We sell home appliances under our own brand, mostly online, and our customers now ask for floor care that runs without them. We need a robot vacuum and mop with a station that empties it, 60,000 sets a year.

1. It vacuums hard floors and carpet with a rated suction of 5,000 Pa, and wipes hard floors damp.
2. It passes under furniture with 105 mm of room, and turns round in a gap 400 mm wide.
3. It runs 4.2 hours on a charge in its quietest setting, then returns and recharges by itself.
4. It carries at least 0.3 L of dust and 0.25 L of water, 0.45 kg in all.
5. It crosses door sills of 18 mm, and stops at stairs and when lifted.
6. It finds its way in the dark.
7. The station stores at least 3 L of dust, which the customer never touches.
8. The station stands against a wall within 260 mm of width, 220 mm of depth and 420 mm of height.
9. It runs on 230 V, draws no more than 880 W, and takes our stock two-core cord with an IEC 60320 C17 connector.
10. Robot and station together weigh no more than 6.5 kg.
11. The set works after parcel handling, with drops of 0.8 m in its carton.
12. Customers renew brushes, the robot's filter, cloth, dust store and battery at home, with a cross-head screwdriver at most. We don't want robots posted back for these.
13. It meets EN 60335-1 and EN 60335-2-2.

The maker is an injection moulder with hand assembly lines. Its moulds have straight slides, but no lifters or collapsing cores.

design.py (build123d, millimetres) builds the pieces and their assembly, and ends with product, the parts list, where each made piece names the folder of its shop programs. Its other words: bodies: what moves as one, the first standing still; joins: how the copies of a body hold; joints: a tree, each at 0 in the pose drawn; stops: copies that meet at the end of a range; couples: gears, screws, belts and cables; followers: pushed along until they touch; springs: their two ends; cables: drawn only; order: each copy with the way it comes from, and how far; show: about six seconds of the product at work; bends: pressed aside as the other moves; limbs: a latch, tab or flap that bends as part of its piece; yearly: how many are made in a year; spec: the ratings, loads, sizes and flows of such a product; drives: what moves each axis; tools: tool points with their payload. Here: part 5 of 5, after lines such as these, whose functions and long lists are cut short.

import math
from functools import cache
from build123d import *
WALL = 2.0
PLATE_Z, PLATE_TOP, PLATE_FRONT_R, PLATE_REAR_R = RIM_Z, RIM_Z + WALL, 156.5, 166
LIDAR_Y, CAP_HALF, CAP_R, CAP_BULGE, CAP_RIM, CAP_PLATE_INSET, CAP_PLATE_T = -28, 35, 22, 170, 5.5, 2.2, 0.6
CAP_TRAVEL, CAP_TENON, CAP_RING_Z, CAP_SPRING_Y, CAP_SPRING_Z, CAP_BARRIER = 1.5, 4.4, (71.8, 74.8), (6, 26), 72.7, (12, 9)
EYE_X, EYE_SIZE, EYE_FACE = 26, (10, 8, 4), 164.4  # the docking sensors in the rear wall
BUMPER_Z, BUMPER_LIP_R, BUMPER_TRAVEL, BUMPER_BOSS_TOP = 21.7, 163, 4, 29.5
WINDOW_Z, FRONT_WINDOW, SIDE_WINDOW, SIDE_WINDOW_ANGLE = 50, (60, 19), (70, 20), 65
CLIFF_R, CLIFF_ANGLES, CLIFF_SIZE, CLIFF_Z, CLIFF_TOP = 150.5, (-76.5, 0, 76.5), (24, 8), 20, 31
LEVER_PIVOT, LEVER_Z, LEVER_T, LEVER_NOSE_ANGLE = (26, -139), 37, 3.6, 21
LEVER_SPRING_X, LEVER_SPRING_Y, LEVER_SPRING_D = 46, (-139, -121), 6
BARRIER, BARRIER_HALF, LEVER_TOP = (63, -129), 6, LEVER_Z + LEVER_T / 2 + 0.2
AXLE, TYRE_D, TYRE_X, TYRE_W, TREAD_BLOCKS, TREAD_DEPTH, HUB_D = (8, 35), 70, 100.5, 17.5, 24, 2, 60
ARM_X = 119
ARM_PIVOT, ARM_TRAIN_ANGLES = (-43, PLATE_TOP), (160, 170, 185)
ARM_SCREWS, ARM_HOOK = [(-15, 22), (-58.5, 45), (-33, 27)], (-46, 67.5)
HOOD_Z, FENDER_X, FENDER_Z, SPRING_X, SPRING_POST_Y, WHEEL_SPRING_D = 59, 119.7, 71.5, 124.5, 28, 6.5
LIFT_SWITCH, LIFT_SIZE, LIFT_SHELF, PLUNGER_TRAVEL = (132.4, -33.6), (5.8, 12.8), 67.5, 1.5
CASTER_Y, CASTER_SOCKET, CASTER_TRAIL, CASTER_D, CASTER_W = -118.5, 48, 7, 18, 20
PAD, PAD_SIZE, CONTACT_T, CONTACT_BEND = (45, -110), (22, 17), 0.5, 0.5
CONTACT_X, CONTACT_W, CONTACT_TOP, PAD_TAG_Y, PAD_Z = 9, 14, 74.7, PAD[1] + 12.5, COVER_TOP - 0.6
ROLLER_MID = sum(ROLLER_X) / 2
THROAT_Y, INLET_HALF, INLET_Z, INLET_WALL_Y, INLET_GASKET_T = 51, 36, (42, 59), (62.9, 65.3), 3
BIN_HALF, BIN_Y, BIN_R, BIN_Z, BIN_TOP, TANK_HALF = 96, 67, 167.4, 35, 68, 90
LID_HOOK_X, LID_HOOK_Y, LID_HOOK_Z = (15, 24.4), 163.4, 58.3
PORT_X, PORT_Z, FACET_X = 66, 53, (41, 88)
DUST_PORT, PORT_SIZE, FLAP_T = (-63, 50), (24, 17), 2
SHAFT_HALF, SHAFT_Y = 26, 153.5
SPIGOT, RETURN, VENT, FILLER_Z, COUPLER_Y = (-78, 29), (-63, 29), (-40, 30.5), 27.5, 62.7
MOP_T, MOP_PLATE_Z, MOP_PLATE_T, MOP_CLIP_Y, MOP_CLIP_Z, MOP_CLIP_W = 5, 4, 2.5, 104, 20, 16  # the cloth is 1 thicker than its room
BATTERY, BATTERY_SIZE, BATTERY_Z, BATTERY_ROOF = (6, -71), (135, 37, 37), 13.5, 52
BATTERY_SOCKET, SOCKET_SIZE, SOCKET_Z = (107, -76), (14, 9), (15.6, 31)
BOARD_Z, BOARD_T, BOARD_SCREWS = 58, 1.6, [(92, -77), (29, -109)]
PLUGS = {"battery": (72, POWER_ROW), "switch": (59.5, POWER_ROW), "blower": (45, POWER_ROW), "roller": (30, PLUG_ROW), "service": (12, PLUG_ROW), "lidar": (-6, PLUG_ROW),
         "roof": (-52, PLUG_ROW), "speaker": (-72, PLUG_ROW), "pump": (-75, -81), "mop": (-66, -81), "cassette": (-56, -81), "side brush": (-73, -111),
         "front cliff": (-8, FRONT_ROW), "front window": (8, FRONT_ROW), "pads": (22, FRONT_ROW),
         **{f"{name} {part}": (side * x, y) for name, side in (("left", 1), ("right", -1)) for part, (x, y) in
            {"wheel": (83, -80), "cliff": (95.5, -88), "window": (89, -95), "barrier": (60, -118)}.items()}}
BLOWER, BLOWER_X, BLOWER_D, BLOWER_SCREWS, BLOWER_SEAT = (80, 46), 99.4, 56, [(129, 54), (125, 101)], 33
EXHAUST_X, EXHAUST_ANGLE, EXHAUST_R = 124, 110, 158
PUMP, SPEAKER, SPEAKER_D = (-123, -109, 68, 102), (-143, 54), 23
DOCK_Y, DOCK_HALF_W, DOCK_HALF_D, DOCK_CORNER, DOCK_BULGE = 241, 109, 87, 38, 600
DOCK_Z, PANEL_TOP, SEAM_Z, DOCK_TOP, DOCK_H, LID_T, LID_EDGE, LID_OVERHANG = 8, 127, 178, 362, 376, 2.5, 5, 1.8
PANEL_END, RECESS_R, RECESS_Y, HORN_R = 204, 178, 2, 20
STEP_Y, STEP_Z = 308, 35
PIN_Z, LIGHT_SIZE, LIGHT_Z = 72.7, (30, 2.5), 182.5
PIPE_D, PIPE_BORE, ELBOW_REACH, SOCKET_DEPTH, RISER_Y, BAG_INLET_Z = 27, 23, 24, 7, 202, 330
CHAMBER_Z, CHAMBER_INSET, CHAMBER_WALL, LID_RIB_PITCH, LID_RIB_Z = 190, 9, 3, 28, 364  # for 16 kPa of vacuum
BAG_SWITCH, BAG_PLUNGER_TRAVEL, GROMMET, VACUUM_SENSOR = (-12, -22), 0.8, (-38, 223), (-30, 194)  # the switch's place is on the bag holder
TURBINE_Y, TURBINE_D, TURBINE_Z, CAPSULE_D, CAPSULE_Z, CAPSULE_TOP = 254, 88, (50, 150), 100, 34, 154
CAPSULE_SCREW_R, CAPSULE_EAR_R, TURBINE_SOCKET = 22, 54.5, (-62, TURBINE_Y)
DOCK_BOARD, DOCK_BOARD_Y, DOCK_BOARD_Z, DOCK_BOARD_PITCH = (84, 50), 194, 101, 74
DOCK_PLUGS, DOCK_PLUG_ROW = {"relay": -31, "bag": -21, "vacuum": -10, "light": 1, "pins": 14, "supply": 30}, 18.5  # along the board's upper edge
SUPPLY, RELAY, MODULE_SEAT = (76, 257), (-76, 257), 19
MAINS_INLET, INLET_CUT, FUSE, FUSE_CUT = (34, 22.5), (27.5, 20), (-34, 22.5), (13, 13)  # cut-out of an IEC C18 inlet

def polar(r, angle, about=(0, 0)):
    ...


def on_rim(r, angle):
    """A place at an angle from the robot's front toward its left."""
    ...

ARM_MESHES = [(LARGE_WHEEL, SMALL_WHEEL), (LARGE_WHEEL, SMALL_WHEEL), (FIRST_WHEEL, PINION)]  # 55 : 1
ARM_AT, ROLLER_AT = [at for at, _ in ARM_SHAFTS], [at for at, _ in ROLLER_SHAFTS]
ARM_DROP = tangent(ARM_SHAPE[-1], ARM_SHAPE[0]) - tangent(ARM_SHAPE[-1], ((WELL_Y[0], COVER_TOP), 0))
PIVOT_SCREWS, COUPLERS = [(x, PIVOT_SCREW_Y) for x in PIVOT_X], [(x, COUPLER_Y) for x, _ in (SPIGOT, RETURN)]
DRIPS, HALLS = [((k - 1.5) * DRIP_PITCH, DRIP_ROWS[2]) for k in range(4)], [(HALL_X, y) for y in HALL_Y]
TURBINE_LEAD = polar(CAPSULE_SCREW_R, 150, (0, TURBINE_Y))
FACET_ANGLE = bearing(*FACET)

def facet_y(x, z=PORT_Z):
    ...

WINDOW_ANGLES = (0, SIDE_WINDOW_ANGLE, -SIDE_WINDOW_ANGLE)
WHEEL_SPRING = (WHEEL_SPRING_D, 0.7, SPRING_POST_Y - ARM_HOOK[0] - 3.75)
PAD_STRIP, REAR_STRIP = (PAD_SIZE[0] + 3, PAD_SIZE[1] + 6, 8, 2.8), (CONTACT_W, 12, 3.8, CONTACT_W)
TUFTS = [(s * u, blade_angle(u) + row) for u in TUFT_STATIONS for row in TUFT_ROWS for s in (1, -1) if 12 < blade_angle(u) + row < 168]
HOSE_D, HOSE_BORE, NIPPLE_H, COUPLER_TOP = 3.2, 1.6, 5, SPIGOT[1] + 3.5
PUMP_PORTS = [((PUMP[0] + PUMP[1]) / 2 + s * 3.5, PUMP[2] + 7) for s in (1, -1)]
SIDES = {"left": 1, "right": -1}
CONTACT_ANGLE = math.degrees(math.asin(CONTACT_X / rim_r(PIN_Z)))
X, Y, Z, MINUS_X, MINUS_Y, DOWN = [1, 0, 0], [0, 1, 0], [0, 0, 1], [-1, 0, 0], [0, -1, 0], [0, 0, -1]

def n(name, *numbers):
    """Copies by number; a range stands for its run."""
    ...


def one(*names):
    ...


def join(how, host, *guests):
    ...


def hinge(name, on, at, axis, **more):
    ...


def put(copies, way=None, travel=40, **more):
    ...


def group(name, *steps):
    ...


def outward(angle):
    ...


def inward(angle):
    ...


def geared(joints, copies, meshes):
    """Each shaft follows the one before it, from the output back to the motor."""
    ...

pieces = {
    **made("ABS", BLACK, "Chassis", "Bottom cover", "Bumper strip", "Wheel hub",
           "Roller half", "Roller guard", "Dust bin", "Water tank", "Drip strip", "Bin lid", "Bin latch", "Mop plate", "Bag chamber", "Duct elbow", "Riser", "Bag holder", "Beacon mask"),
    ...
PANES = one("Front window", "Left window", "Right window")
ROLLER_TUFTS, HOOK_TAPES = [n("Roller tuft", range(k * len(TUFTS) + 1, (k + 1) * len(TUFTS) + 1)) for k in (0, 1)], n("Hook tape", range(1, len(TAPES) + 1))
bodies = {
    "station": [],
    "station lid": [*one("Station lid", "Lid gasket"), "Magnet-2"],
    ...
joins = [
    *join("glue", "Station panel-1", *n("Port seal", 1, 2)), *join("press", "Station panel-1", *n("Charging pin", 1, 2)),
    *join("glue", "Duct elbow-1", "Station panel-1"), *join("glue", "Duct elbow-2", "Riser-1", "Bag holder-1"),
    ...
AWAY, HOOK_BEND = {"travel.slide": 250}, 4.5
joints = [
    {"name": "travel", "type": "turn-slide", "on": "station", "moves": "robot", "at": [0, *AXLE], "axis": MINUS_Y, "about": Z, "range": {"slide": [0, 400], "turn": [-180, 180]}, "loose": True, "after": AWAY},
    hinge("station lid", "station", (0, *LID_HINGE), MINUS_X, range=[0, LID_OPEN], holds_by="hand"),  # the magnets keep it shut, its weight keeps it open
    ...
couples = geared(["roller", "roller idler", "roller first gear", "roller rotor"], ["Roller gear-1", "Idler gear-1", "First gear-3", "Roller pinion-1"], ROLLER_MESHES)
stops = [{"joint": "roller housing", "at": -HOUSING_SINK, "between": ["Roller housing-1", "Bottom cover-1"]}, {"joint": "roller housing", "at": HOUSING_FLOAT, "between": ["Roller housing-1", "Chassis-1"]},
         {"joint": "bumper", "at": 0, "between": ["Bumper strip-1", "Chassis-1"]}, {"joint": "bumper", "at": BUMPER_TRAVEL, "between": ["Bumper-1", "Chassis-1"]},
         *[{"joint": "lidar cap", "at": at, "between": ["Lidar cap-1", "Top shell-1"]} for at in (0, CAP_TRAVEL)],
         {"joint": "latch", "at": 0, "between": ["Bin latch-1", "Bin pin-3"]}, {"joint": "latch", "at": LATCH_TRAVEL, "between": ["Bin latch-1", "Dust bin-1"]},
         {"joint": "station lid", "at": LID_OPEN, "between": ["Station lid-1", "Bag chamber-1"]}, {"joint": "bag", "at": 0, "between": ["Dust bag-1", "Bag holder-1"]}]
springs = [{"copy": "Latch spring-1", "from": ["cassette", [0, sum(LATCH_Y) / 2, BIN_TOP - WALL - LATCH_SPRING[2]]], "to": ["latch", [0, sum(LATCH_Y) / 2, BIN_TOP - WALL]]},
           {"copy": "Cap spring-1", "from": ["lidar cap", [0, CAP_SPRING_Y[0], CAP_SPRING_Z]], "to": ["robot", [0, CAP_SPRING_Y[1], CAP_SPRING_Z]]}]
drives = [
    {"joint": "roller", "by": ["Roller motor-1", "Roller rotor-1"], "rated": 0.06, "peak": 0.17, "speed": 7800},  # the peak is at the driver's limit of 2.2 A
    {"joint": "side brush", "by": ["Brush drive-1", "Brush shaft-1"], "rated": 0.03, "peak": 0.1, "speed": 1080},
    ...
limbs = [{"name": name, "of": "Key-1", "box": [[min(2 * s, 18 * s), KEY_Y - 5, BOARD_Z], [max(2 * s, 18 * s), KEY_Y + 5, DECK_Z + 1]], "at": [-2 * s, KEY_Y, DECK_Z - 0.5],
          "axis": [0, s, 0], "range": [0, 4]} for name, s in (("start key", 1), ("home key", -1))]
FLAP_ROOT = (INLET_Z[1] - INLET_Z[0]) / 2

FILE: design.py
limbs += [{"name": "inlet flap", "of": "Inlet flap-1", "box": [[-45, -15, -1], [45, FLAP_ROOT, 1]], "at": [ROLLER_MID, BIN_Y + WALL + 0.7, INLET_Z[1]], "axis": X, "range": [0, 70]},
          {"name": "port flap", "of": "Port flap-1", "box": [[-20, -12, -1], [20, PORT_SIZE[1] / 2 - 1, 3]], "axis": [*polar(1, -FACET_ANGLE), 0], "range": [0, 50],
           "at": [*polar(FLAP_T + 0.1, 90 - FACET_ANGLE, (DUST_PORT[0], facet_y(DUST_PORT[0]))), DUST_PORT[1] + PORT_SIZE[1] / 2 - 1]},
          {"name": "lid hooks", "of": "Bin lid-1", "box": [[-SHAFT_HALF, LID_HOOK_Y - 3, LID_HOOK_Z - 4], [SHAFT_HALF, LID_HOOK_Y + 2, BIN_TOP - 0.5]], "at": [0, LID_HOOK_Y - 0.8, BIN_TOP - 0.5],
           "axis": MINUS_X, "range": [0, HOOK_BEND]}]
flows = [{"of": "air", "bar": 0.05, "in": [ROLLER_MID + 20, 46, 40], "out": [EXHAUST_X + 20, 56, 64], "open": {"inlet flap": 70}},
         {"of": "air", "bar": 0.16, "in": [DUST_PORT[0], 135, DUST_PORT[1]], "out": [0, DOCK_Y + 84, 60], "open": {"port flap": 50}},
         {"of": "water", "bar": 0.01, "in": [0, 120, 25], "out": [SPIGOT[0], BIN_Y - 2, SPIGOT[1]]},
         *[{"of": "water", "bar": 0.01, "in": [RETURN[0], BIN_Y - 2, RETURN[1]], "out": [*at, MOP_T + 1]} for at in DRIPS]]
followers, wheel_modules = [{"joint": "bag plunger", "between": ["Bag plunger-1", "Dust bag-1"], "toward": 1}], []

for k, (name, side) in enumerate(SIDES.items(), 1):
    arm, lever_name, out, back = f"{name} arm", f"{name} lever", [side, 0, 0], [-side, 0, 0]
    case, cover, carrier = [f"{name.title()} {part}-1" for part in ("gear case", "gear cover", "wheel carrier")]
    shafts = [f"{name} {part}" for part in ("wheel", "second gear", "first gear", "rotor")]
    gears = [f"{part}-{k}" for part in ("Output gear", "Second gear", "First gear", "Motor pinion")]
    motor, rotor, hub, tyre, axle, large, little = [f"{part}-{k}" for part in ("Wheel motor", "Wheel rotor", "Wheel hub", "Tyre", "Wheel axle", "Large bush", "Small bush")]
    pins, motor_screws, cover_screws = n("Gear pin", k, k + 2), n("Motor screw", k, k + 2), n("Small screw", k, k + 2, k + 4)
    bodies |= {arm: [case, cover, motor, large, little, *pins, *motor_screws, *cover_screws], shafts[0]: [gears[0], hub, tyre, axle], shafts[1]: [gears[1]], shafts[2]: [gears[2]],
               shafts[3]: [gears[3], rotor], lever_name: n("Bumper lever", k), f"{name} plunger": n("Lift plunger", k)}
    joins += [*join("press", case, large, *pins), *join("press", cover, little), *join("press", rotor, gears[3]), *join("press", gears[0], axle), *join("press", hub, tyre), *join("snap", carrier, f"Lift switch-{k}")]
    joints += [hinge(arm, "robot", (side * ARM_X, *ARM_PIVOT), MINUS_X, range=[0, round(ARM_DROP, 1)], lifted=True),
               *[hinge(shaft, arm, (side * (ARM_X + 4), *at), X) for shaft, at in zip(shafts, ARM_AT)],
               hinge(lever_name, "robot", (side * LEVER_PIVOT[0], LEVER_PIVOT[1], LEVER_Z), [0, 0, side], range=[0, 9]),
               {"name": f"{name} plunger", "type": "slide", "on": "robot", "moves": f"{name} plunger", "at": [side * LIFT_SWITCH[0], LIFT_SWITCH[1], LIFT_SHELF], "axis": DOWN, "range": [0, PLUNGER_TRAVEL]}]
    couples += geared(shafts, gears, ARM_MESHES)
    stops += [{"joint": arm, "at": 0, "between": [case, carrier]}, {"joint": arm, "at": round(ARM_DROP, 1), "between": [case, "Bottom cover-1"]}]
    followers += [{"joint": lever_name, "between": [f"Bumper lever-{k}", "Bumper-1"], "toward": -1}, {"joint": f"{name} plunger", "between": [f"Lift plunger-{k}", cover], "toward": 1}]
    springs += [{"copy": f"Wheel spring-{k}", "from": [arm, [side * SPRING_X, ARM_HOOK[0] + 1.78, ARM_HOOK[1]]], "to": ["robot", [side * SPRING_X, ARM_HOOK[0] + 1.78 + WHEEL_SPRING[2], ARM_HOOK[1]]]},
                {"copy": f"Lever spring-{k}", "from": [lever_name, [side * LEVER_SPRING_X, LEVER_SPRING_Y[0], LEVER_Z]], "to": ["robot", [side * LEVER_SPRING_X, LEVER_SPRING_Y[1], LEVER_Z]]}]
    drives.insert(k - 1, {"joint": shafts[0], "by": [motor, rotor], "rated": 0.25, "peak": 0.8, "speed": 490})
    wheel_modules += [
        group(f"{name} motor", put([motor, rotor]), put([gears[3]], out)),
        group(f"{name} cover", put([cover]), put([little], back)),
        group(f"{name} tyre", put([hub]), put([tyre], out)),
        group(f"{name} module", put([case]), put([large, *pins], out), put([f"@{name} motor"], back), put(motor_screws, out), put([gears[2]], out), put([gears[0]], out), put([gears[1]], out),
              put([f"@{name} cover"], out), put(cover_screws, out), put([f"@{name} tyre"], back), put([axle], back), put([carrier], path=[[0, 10, 0], [0, 0, 70]]), put([f"Arm pin-{k}"], out, 50),
              put([f"Lift switch-{k}", f"Lift plunger-{k}"], Z), put([f"Wheel spring-{k}"], Z)),
    ]

order = [
    # Station. The mains are wired through the open front; the turbine's plug and the board's are put in from above, with the upper half held beside them.
    group("beacon", put(["Station board-1"]), put(["Beacon mask-1"], MINUS_Y)),
    group("front", put(["Station panel-1"]), put([*n("Port seal", 1, 2), *n("Charging pin", 1, 2)], MINUS_Y), put(["Duct elbow-1"], Y), put(["@beacon"], Y), put(n("Station screw", 1, 2), Y)),
    put(["Station lower shell-1"]), put(n("Foot", range(1, 5)), DOWN), put(one("Mains inlet", "Fuse holder"), Y),
    put(one("Power supply", "Turbine relay"), Z, 180), put(n("Station screw", range(3, 7)), Z, 180),
    put(["@front"], MINUS_Y, 90), put(n("Station screw", 22, 23), DOWN), put(n("Station screw", 24, 25), Z, 70),
    group("capsule", put(["Turbine capsule-1"]), put(one("Exhaust filter", "Lower mount"), Z, 130), put(one("Turbine", "Turbine rotor"), Z, 130), put(["Upper mount-1"], Z),
          put(["Capsule lid-1"], Z), put([*n("Station screw", range(10, 14)), *one("Neck gasket", "Turbine socket")], Z)),
    put(["@capsule"], Z, 180), put(n("Station screw", 7, 8, 9), DOWN),
    group("holder", put(["Bag holder-1"]), put(one("Bag switch", "Bag plunger"), MINUS_Y)),
    group("duct", put(["Riser-1"]), put(["Duct elbow-2"], Z), put(["@holder"], Y)),
    group("chamber", put(["Bag chamber-1"]), put(one("Grommet", "Vacuum sensor"), DOWN), put(["Magnet-1"], Z)),
    group("upper", put(["Station upper shell-1"]), put(["Status light-1"], MINUS_Y), put(["@chamber"], Z, 190),
          put([*n("Station screw", range(18, 22)), "Turbine filter-1"], Z, 190), put(["@duct"], Z, 310)),
    put(["@upper"], Z, 130), put(n("Station screw", range(14, 18)), DOWN, 190), put(["Dust bag-1"], Z, 190),
    group("lid", put(["Station lid-1"]), put(["Lid gasket-1", "Magnet-2"], DOWN)),
    put(["@lid"], Z), put(["Lid pin-1"], X, 110), put(["Lid pin-2"], MINUS_X, 110),
    # Modules of the robot. The gears' teeth and pins get a grease for plastics before each cover goes on; it is not drawn
    *wheel_modules,
    group("roller motor", put(one("Roller motor", "Roller rotor")), put(["Roller pinion-1"], X)),
    group("roller module", put(["Roller housing-1"]), put(["Roller gear case-1"], X), put(["@roller motor"], MINUS_X), put([*n("Motor screw", 5, 6), "Gear pin-5", "Idler pin-1"], X),
          put(one("Bearing outer", "Bearing inner"), X), put(["First gear-3", "Roller gear-1"], X), put(["Idler gear-1"], X), put(["Roller gear cover-1"], X), put(n("Small screw", 7, 8), X)),
    group("cap", put(["Bearing cap-1"]), put(["Small bush-3"], X)),
    *[group(f"half {k}", put([f"Roller half-{k}"]), put([f"Roller blade-{k}"], in_place="poured"),  # injection-moulded onto the half
            *[put(tufts[i:i + 2], [0, *polar(way, angle)], 15) for i, (_, angle) in enumerate(TUFTS) if i % 2 == 0]) for k, way, tufts in zip((1, 2), (1, -1), ROLLER_TUFTS)],
    group("roller", put(["@half 2"]), put(["Roller pin-1"], Z), put(["@half 1"], Z), put(["@cap"], MINUS_X)),
    group("guard", put(["Roller guard-1"]), put(["Scraper lip-1"], DOWN)),
    group("caster", put(["Caster fork-1"]), put(["Caster roller-1"], DOWN), put(["Caster pin-1"], X)),
    group("brush", put(n("Bristle tuft", 1, 2, 3)), put(["Side brush-1"], in_place="poured")),  # injection-moulded over the tufts
    group("air", put(one("Blower", "Blower impeller")), put(["Blower gasket-1"], MINUS_X)),

    group("ring", put(["Cap ring-1"]), put(["Cap spring-1"], Y)),
    group("roof", put(["Top shell-1"]), put(["Lidar cap-1"], Z), put(["@ring"], DOWN), put([*n("Small screw", 9, 10, 11), *n("Docking sensor", 1, 2), "Cap barrier-1"], DOWN),
          *[put([contact], inward(-s * CONTACT_ANGLE)) for contact, s in zip(n("Rear contact", 1, 2), (1, -1))], put(["Key-1"], Z), put(one("Deck", "Key panel"), Z)),
    group("bumper", put(["Bumper-1"]), *[put([pane], way) for pane, way in zip(PANES, (Y, MINUS_X, X))],
          *[put([sensor], inward(a)) for sensor, a in zip(n("Window sensor", 1, 2, 3), WINDOW_ANGLES)]),
    group("pack", put(["Battery-1"]), put(n("Battery pad", 1, 2), DOWN), put(n("Battery pad", 3, 4), Z)),
    group("cloth", put(["Mop pad-1"]), put(["Mop hem-1"], DOWN)),
    group("mop", put(["Mop plate-1"]), put(["Magnet-4"], Z), put(HOOK_TAPES, DOWN), put(["@cloth"], DOWN)),
    group("tank", put(["Water tank-1"]), put(["Drip strip-1"], DOWN), put(["Pickup tube-1"], path=[[0, 10, 0], [0, 0, 40]]), put(["Tank vent-1"], MINUS_Y)),
    group("bin lid", put(["Bin lid-1"]), put(["Bin gasket-1"], DOWN)),
    group("cassette", put(["Dust bin-1"]), put(["@tank"], DOWN), put(["Tank plug-1", "Port flap-1"], Y), put(["Inlet flap-1"], path=[[0, 8, 0], [0, 0, 40]]),
          put(["HEPA filter-1", "Magnet-3"], Z), put(["Prefilter-1", "Latch spring-1"], Z), put(["Bin latch-1"], Z), put(n("Bin pin", 3, 4), Y),
          put(["@bin lid"], path=[[0, -0.8, 0], [0, 0, 40]]), put(["Bin pin-1"], X), put(["Bin pin-2"], MINUS_X)),
    # Robot. Every lead and hose is put on while the top is open; the roof's one plug last, with the roof held above it.
    group("robot", put(["Chassis-1"]), put(["Hall sensor-1", *n("Charging pad", 1, 2)], DOWN), put(["Inlet gasket-1"], Y),
          put([*n("Cliff sensor", 1, 2, 3), *n("Light barrier", 1, 2), *one("Main switch", "Service socket", "Battery socket", "Pump", "Speaker"), "Hall sensor-2",
               *n("Water coupler", 1, 2), *n("Blower washer", 1, 2)], Z, 70),
          put(n("Bumper lever", 1, 2), Z), put([*n("Lever washer", 1, 2), *n("Lever spring", 1, 2)], Z), put(n("Small screw", 20, 21), Z),
          put(["@left module", "@right module"], Z, 90), put(n("Screw", range(1, 7)), Z, 70),
          put(one("Brush drive", "Brush shaft"), Z, 70), put(["@air"], Z, 70), put(n("Screw", range(7, 11)), Z, 70), put(["Exhaust duct-1"], X), put(["Exhaust foam-1"], outward(EXHAUST_ANGLE)),
          put(["@caster"], DOWN), put(["Caster stem-1"], Z), put(["@roller module"], DOWN, 80), put(n("Pivot cap", 1, 2), DOWN), put(n("Small screw", 22, 23), DOWN), put(["Bellows-1"], Z),
          put(one("Main board"), Z), put(one("Lidar base", "Lidar head"), Z), put(n("Screw", range(11, 19)), Z),
          put(["@bumper"], MINUS_Y, 180), put(["Bumper strip-1"], DOWN), put(n("Small screw", range(12, 20)), DOWN),
          put(["@cassette"], Y, 130), put(["@roof"], Z, 80), put(n("Screw", range(19, 25)), DOWN, 60), put(["Port cover-1"], X),
          put(["@pack"], DOWN, 60), put(["Bottom cover-1"], DOWN), put(n("Screw", range(25, 33)), DOWN),
          put(["@brush"], DOWN), put(["Brush screw-1"], DOWN), put(["@roller"], path=[[-4.2, 0, 0], [0, 0, -50]]), put(["@guard"], DOWN), put(["@mop"], DOWN)),
    put(["@robot"], MINUS_Y, 100),
]


def lead(d, finishes, across, *way):
    """Wires side by side along corners, which are rounded to their bending radius; a name says which body carries the corners after it."""
    corners, body, wires = [], None, []
    for item in way:
        if isinstance(item, str):
            body = item
        else:
            corners.append((body, Vector(item)))
    heading = [(b - a).normalized() for (_, a), (_, b) in zip(corners, corners[1:])]
    for k, finish in enumerate(finishes):
        shift = Vector(across) * d * (k - (len(finishes) - 1) / 2)
        through = [(corners[0][0], corners[0][1] + shift, heading[0])]
        for (body, at), before, after in zip(corners[1:], heading, heading[1:]):
            reach, mitre = BEND * d * math.tan(math.radians(before.get_angle(after)) / 2), shift.dot(after) / (1 + before.dot(after))
            at, shift = at + shift - before * mitre, shift - (before + after) * mitre
            through += [(body, at - before * reach, before), (body, at + after * reach, after)]
        through.append((corners[-1][0], corners[-1][1] + shift, heading[-1]))
        wires.append({"d": d, "finish": finish, "through": [[body, [round(v, 2) for v in at], [round(v, 3) for v in way]] for body, at, way in through]})
    return wires


def plugged(name, dx=0, dy=0, z=70):
    """The last corners of a lead: over its socket on the main board, and down into it."""
    x, y = PLUGS[name]
    return (x + dx, y + dy, z), (x + dx, y + dy, BOARD_Z + BOARD_T)


def powered(name, y=-48):
    """The same for the three VH sockets, which lie flat and open toward the rear."""
    x, row = PLUGS[name]
    return (x, y, 65.5), (x, row, BOARD_Z + BOARD_T + 0.7)


def docked(name, dx=0, z=140):
    """The same on the station's board, whose sockets open upward."""
    x = DOCK_PLUGS[name] + dx
    return (x, DOCK_BOARD_Y - 4, z), (x, DOCK_BOARD_Y - 0.4, DOCK_BOARD_Z + DOCK_PLUG_ROW)


def slack(name, y):
    """A loop of 180 mm beside the turbine, which lets the station's upper half be held aside; then on to the board."""
    return (66, y, 164), (66, y, 80), (52, y, 80), (52, y, 150), *docked(name, z=150)


BEND, HOSE = 3.3, ["white silicone"]
CORES = [f"{colour} plastic" for colour in ("red", "black", "yellow", "blue", "green", "white")]
TWO, THREE, FOUR, LIVE, NEUTRAL, MAINS_Z = CORES[:2], CORES[:3], CORES[:4], ["brown plastic"], ["blue plastic"], MAINS_INLET[1]
PACK, USB = [CORES[k] for k in (0, 2, 1)], [CORES[k] for k in (1, 5, 4)]  # plus, thermistor, minus; ground, D-, D+
# Robot: the 14.4 V rail (7 A) comes from the battery through the board's fuse and the main switch. It feeds a DRV8870 for each wheel motor (1 A, 2.2 A at
# the limit; Hall encoder and lift switch share the plug) and for the roller motor (2.2 A), a transistor for the side brush (0.4 A) and the blower's own driver (3.5 A).
# 24 V, 1.2 A come in by the rear contacts or the pads; a BQ24610 charges the pack from them by itself (0.7 A to 16.8 V; it wakes a flat pack at 0.14 A).
# On each board, leads with unlike pins have plugs of unlike series or pin count (JST VH, XH, XA, EH, PH, ZH, GH), so that none fits where it does harm.
# The 5 V rail (3 A, TPS5430, by diodes from the 14.4 V or the 24 V) feeds lidar, pump (transistor) and speaker (PAM8302); the 3.3 V rail (0.8 A, AMS1117) feeds
# controller, radio and all sensors, each on an input of the controller. The lift switches, the barriers of bumper and lidar cap and the keys stop the wheels,
# the cassette's Hall sensor stops blower and roller, the mop's the pump; the main switch cuts the 14.4 V rail.
# Station, double insulated: the live core of 230 V goes through the 5 A fuse to the relay, which switches the turbine (3.7 A) by its socket, and on to the supply.
# The 24 V rail (1.2 A) goes to the board and on to the pins; the 5 V rail (0.2 A, AP63205) feeds controller, beacon, receiver, relay, light and vacuum sensor.
cables = [
    *lead(1.7, PACK, Y, "robot", (BATTERY[0] + BATTERY_SIZE[0] / 2, -68, 17), (82, -68, 17), (91, BATTERY_SOCKET[1], 17), (BATTERY_SOCKET[0] - SOCKET_SIZE[0] / 2, BATTERY_SOCKET[1], 17)),
    *lead(1.7, PACK, X, "robot", (*BATTERY_SOCKET, SOCKET_Z[1]), (*BATTERY_SOCKET, 70.5), (BATTERY_SOCKET[0], -48, 70.5), *powered("battery")),
    *lead(1.3, TWO, Z, "roller housing", (35, ROLLER_AT[3][0], 50), (27, ROLLER_AT[3][0], 50), "robot", (27, -38, 50), (37, -38, 50), (37, -38, 69), (37, -62, 69), *plugged("roller", z=69)),
    *lead(1.4, FOUR, X, "robot", (125, 65, BLOWER[1]), (125, 45, BLOWER[1]), (125, 45, 67), (90, 45, 67), (90, -5, 67), *powered("blower")),
    *lead(1.7, TWO, Z, "robot", (149.7, 57.3, 35), (153.5, 48.8, 35), (133, 36.5, 45), (129, 39, 71), (93, 39, 71), (93, -15, 71), *powered("switch")),
    *lead(0.8, USB, DOWN, "robot", (150, 40.5, 30), (142, 37, 30), (144, 37, 52), (140, 36, 73.2), (86, 36, 73.2), (40, -30, 72), (38, -64, 71), *plugged("service", z=71)),
    *lead(1, FOUR, X, "robot", (-6, LIDAR_Y - 30.9, 68), *plugged("lidar", z=68)),
    *lead(1.1, TWO, DOWN, "robot", (-91.5, -101.4, 50), (-104, -106, 50), (-104, -106, 69), *plugged("side brush", z=69)),
    *lead(1.1, TWO, Y, "robot", (-116, 95, PLATE_TOP + 14), (-116, 95, 68), (-116, 52, 68), (-92, 50, 68), (-92, 0, 68), (-77, -58, 71), *plugged("pump", z=71)),
    *lead(1, TWO, X, "robot", (SPEAKER[0], SPEAKER[1] - 10.8, PLATE_TOP + 6), (SPEAKER[0], SPEAKER[1] - 10.8, 66), (-86, 42, 66), (-86, 0, 66), (-72, -50, 68), *plugged("speaker", z=68)),
    *lead(0.9, THREE, X, "robot", (*HALLS[0], PLATE_Z + 4), (*HALLS[0], 69), (-103.5, 56, 69), (-80, 48, 69), (-68, -50, 71.5), *plugged("mop", z=71.5)),
    *lead(0.9, THREE, X, "robot", (*HALLS[1], PLATE_Z + 11), (*HALLS[1], 71), (-103.5, 59, 71), (-76, 51, 71), (-64, -50, 72), *plugged("cassette", z=72)),
    *lead(1, THREE, X, "robot", (-8, -CLIFF_R, CLIFF_TOP), (-8, -CLIFF_R, 68), *plugged("front cliff", z=68)),
    *lead(1, THREE, X, "bumper", (8, -159.5, WINDOW_Z), (8, -149, WINDOW_Z), "robot", (8, -146, 68), *plugged("front window", z=68)),
    # The roof's leads lie in its hooks over the cassette and hang free ahead of them, so that it can be held 70 mm above its seat
    *lead(0.9, THREE, MINUS_X, "robot", (CAP_BARRIER[0], CAP_BARRIER[1] + 3, 72), (CAP_BARRIER[0], 34, 72), (-60, 34, 72), (-60, -50, 71), *plugged("roof", 10, z=71)),
    # Water: from the tank's spigot to the pump, and back to the drip strip
    *[wire for (x, y), port, z in zip(COUPLERS, PUMP_PORTS, (56, 61)) for wire in lead(
        HOSE_D, HOSE, X, "robot", (x, y - 1.5, COUPLER_TOP + NIPPLE_H), (x, y - 1.5, z), (port[0] + 12, y - 3, z), (*port, z), (*port, PLATE_TOP + 14 + NIPPLE_H))],
    # Station
    *lead(2, LIVE, Z, "station", (MAINS_INLET[0] - 7, STEP_Y - 16.7, MAINS_Z), (MAINS_INLET[0] - 7, 283, MAINS_Z), (FUSE[0] + 5, 283, MAINS_Z)),
    *lead(2, LIVE, Z, "station", (FUSE[0], STEP_Y - 29.7, MAINS_Z), (FUSE[0], 270, MAINS_Z), (RELAY[0] + 11, 270, MAINS_Z)),
    *lead(2, LIVE, Z, "station", (RELAY[0] + 11, 255, MAINS_Z), (SUPPLY[0] - 15, 255, MAINS_Z)),
    *lead(2, NEUTRAL, Z, "station", (MAINS_INLET[0] + 7, STEP_Y - 16.7, MAINS_Z), (MAINS_INLET[0] + 7, 270, MAINS_Z), (SUPPLY[0] - 15, 270, MAINS_Z)),
    *lead(2, LIVE, Y, "station", *[(RELAY[0] - 5, TURBINE_Y - 3, z) for z in (MODULE_SEAT + 28, 173)], *[(TURBINE_SOCKET[0], TURBINE_Y - 3, z) for z in (173, CAPSULE_TOP + 10)]),
    *lead(2, NEUTRAL, Y, "station", (SUPPLY[0] - 15, 260, MAINS_Z), (-56, 260, MAINS_Z), (-58, 274, 60), (-62, 274, 173), *[(TURBINE_SOCKET[0], TURBINE_Y + 3, z) for z in (173, CAPSULE_TOP + 10)]),
    *lead(2, LIVE + NEUTRAL, Y, "station", (*TURBINE_LEAD, TURBINE_Z[0] + 14.2), (*TURBINE_LEAD, 27), (-56, TURBINE_LEAD[1], 27), (-56, TURBINE_Y, 70), (*TURBINE_SOCKET, 120), (*TURBINE_SOCKET, CAPSULE_TOP - 6)),
    *lead(1.2, TWO, MINUS_X, "station", (68, SUPPLY[1] - 16.5, 79), (68, 218, 79), (40, 204, 140), *docked("supply")),
    *lead(1, TWO, MINUS_X, "station", (-70, 246, MODULE_SEAT + 28), (-70, 246, 79), (-45, 220, 100), (-40, 208, 140), *docked("relay")),
    *lead(1, TWO, MINUS_X, "station", (0, 158.2, LIGHT_Z), (0, 170, LIGHT_Z), (0, 170, 164), *slack("light", 196)),
    *lead(1, THREE, MINUS_X, "station", (*VACUUM_SENSOR, CHAMBER_Z - 6), (*VACUUM_SENSOR, 164), *slack("vacuum", 201)),
    *lead(1, TWO, X, "station", *[(-PORT_X - BAG_SWITCH[0], GROMMET[1], BAG_INLET_Z + BAG_SWITCH[1] - dz) for dz in (LIFT_SIZE[0] / 2, 20)], (*GROMMET, 260), (*GROMMET, 164), *slack("bag", 206)),
]
for name, side in SIDES.items():
    at, pole = lambda x, y, z: (side * x, y, z), [CORES[side < 0]]
    cliff, eye = on_rim(CLIFF_R, CLIFF_ANGLES[2]), on_rim(161.5, SIDE_WINDOW_ANGLE)
    cables += [
        *lead(1, CORES, Y, f"{name} arm", at(87.4, ARM_AT[3][0], ARM_AT[3][1] + 9.3), at(87.4, ARM_AT[3][0], 64), "robot", at(87.4, -28, 64), at(79, -28, 70), *plugged(f"{name} wheel", dy=2, z=70)),
        *lead(1, TWO, Y, "robot", at(LIFT_SWITCH[0] + 3.7, LIFT_SWITCH[1], 71), at(142, LIFT_SWITCH[1], 71), at(142, -55, 71), *plugged(f"{name} wheel", dy=-6, z=71)),
        *lead(1, THREE, Y, "robot", at(*cliff, CLIFF_TOP), at(*cliff, 68), at(132, -66, 68), *plugged(f"{name} cliff", z=68)),
        *lead(1, THREE, MINUS_Y, "bumper", at(*eye, WINDOW_Z + 5), at(*eye, 68), "robot", at(120, -95, 69), *plugged(f"{name} window", z=69)),
        *lead(1, THREE, [0, side, 0], "robot", at(BARRIER[0] + 4.2, BARRIER[1], PLATE_TOP + 17), at(BARRIER[0] + 4.2, BARRIER[1], 68), *plugged(f"{name} barrier", z=68)),
        *lead(1.3, pole, X, "robot", at(PAD[0], PAD_TAG_Y, PAD_Z + PAD_STRIP[2]), at(PAD[0], PAD_TAG_Y, 51), at(40, -122, 51), (22 - side, -146, 51), (22 - side, -146, 68), *plugged("pads", -side, z=68)),
        *lead(1.3, pole, X, "robot", at(CONTACT_X, 157.6, CONTACT_TOP - CONTACT_T - 0.65), at(CONTACT_X, 58 + side, 73.2), (-72 - side, 40 + side, 73.2), (-72 - side, -40, 71), *plugged("roof", -11 - side, z=71)),
        *lead(0.9, FOUR, X, "robot", at(EYE_X, EYE_FACE - EYE_SIZE[1], 73), at(EYE_X, 48, 73), (-66 + 2 * side, 36, 71), (-66 + 2 * side, -46, 70), *plugged("roof", 4 * side - 1, z=70)),
        *lead(1.3, pole, X, "station", at(CONTACT_X, RECESS_Y + RECESS_R - 1, PIN_Z), at(CONTACT_X, 200, PIN_Z), (DOCK_PLUGS["pins"] - side, 201 + 2 * side, 140), *docked("pins", -side)),
    ]


def driving(slide, turn, seconds, at):
    rolled = lambda side: math.degrees((slide - side * (TYRE_X + TYRE_W / 2) * math.radians(turn)) / (TYRE_D / 2))
    return {"move": {"travel.slide": slide, "travel.turn": turn, "left wheel": rolled(1), "right wheel": rolled(-1), "caster roller": math.degrees(slide / (CASTER_D / 2)),
                     "side brush": 720 * at, "roller": 1080 * at, "lidar": 900 * at, "blower": 1440 * at}, "seconds": seconds}


product = {
    "name": "Robot vacuum and mop with self-emptying station",
    "yearly": 60000,
    "pieces": pieces,
    "bodies": bodies,
    "joins": joins,
    "joints": joints,
    "stops": stops,
    "couples": couples,
    "followers": followers,
    "limbs": limbs,
    "springs": springs,
    "bends": [["Bellows-1", "Roller housing-1"]],  # the housing is glued to its front flange, and folds or draws it as it floats
    "drives": drives,
    "tools": [{"on": "Dust bin-1", "at": [0, 110, BIN_Z], "payload_kg": 0.45}],  # a full tank and a full bin
    "cables": cables,
    "order": order,
    "show": [
        driving(260, 0, 1.6, 1.6), {"move": {"bumper": BUMPER_TRAVEL}, "seconds": 0.2}, {"move": {"bumper": 0}, "seconds": 0.2},
        driving(260, 70, 1, 2.6), driving(260, 0, 1, 3.6), driving(0, 0, 1.4, 5),
        {"move": {"turbine": 1440}, "seconds": 0.4}, {"move": {"station lid": 90}, "seconds": 0.9}, {"move": {"station lid": 0}, "seconds": 0.7},
    ],
    "spec": {"grams": 5800, "size": [None, None, DOCK_H], "volts": 230, "watts": 880, "run_hours": 4.2, "flows": flows},
}
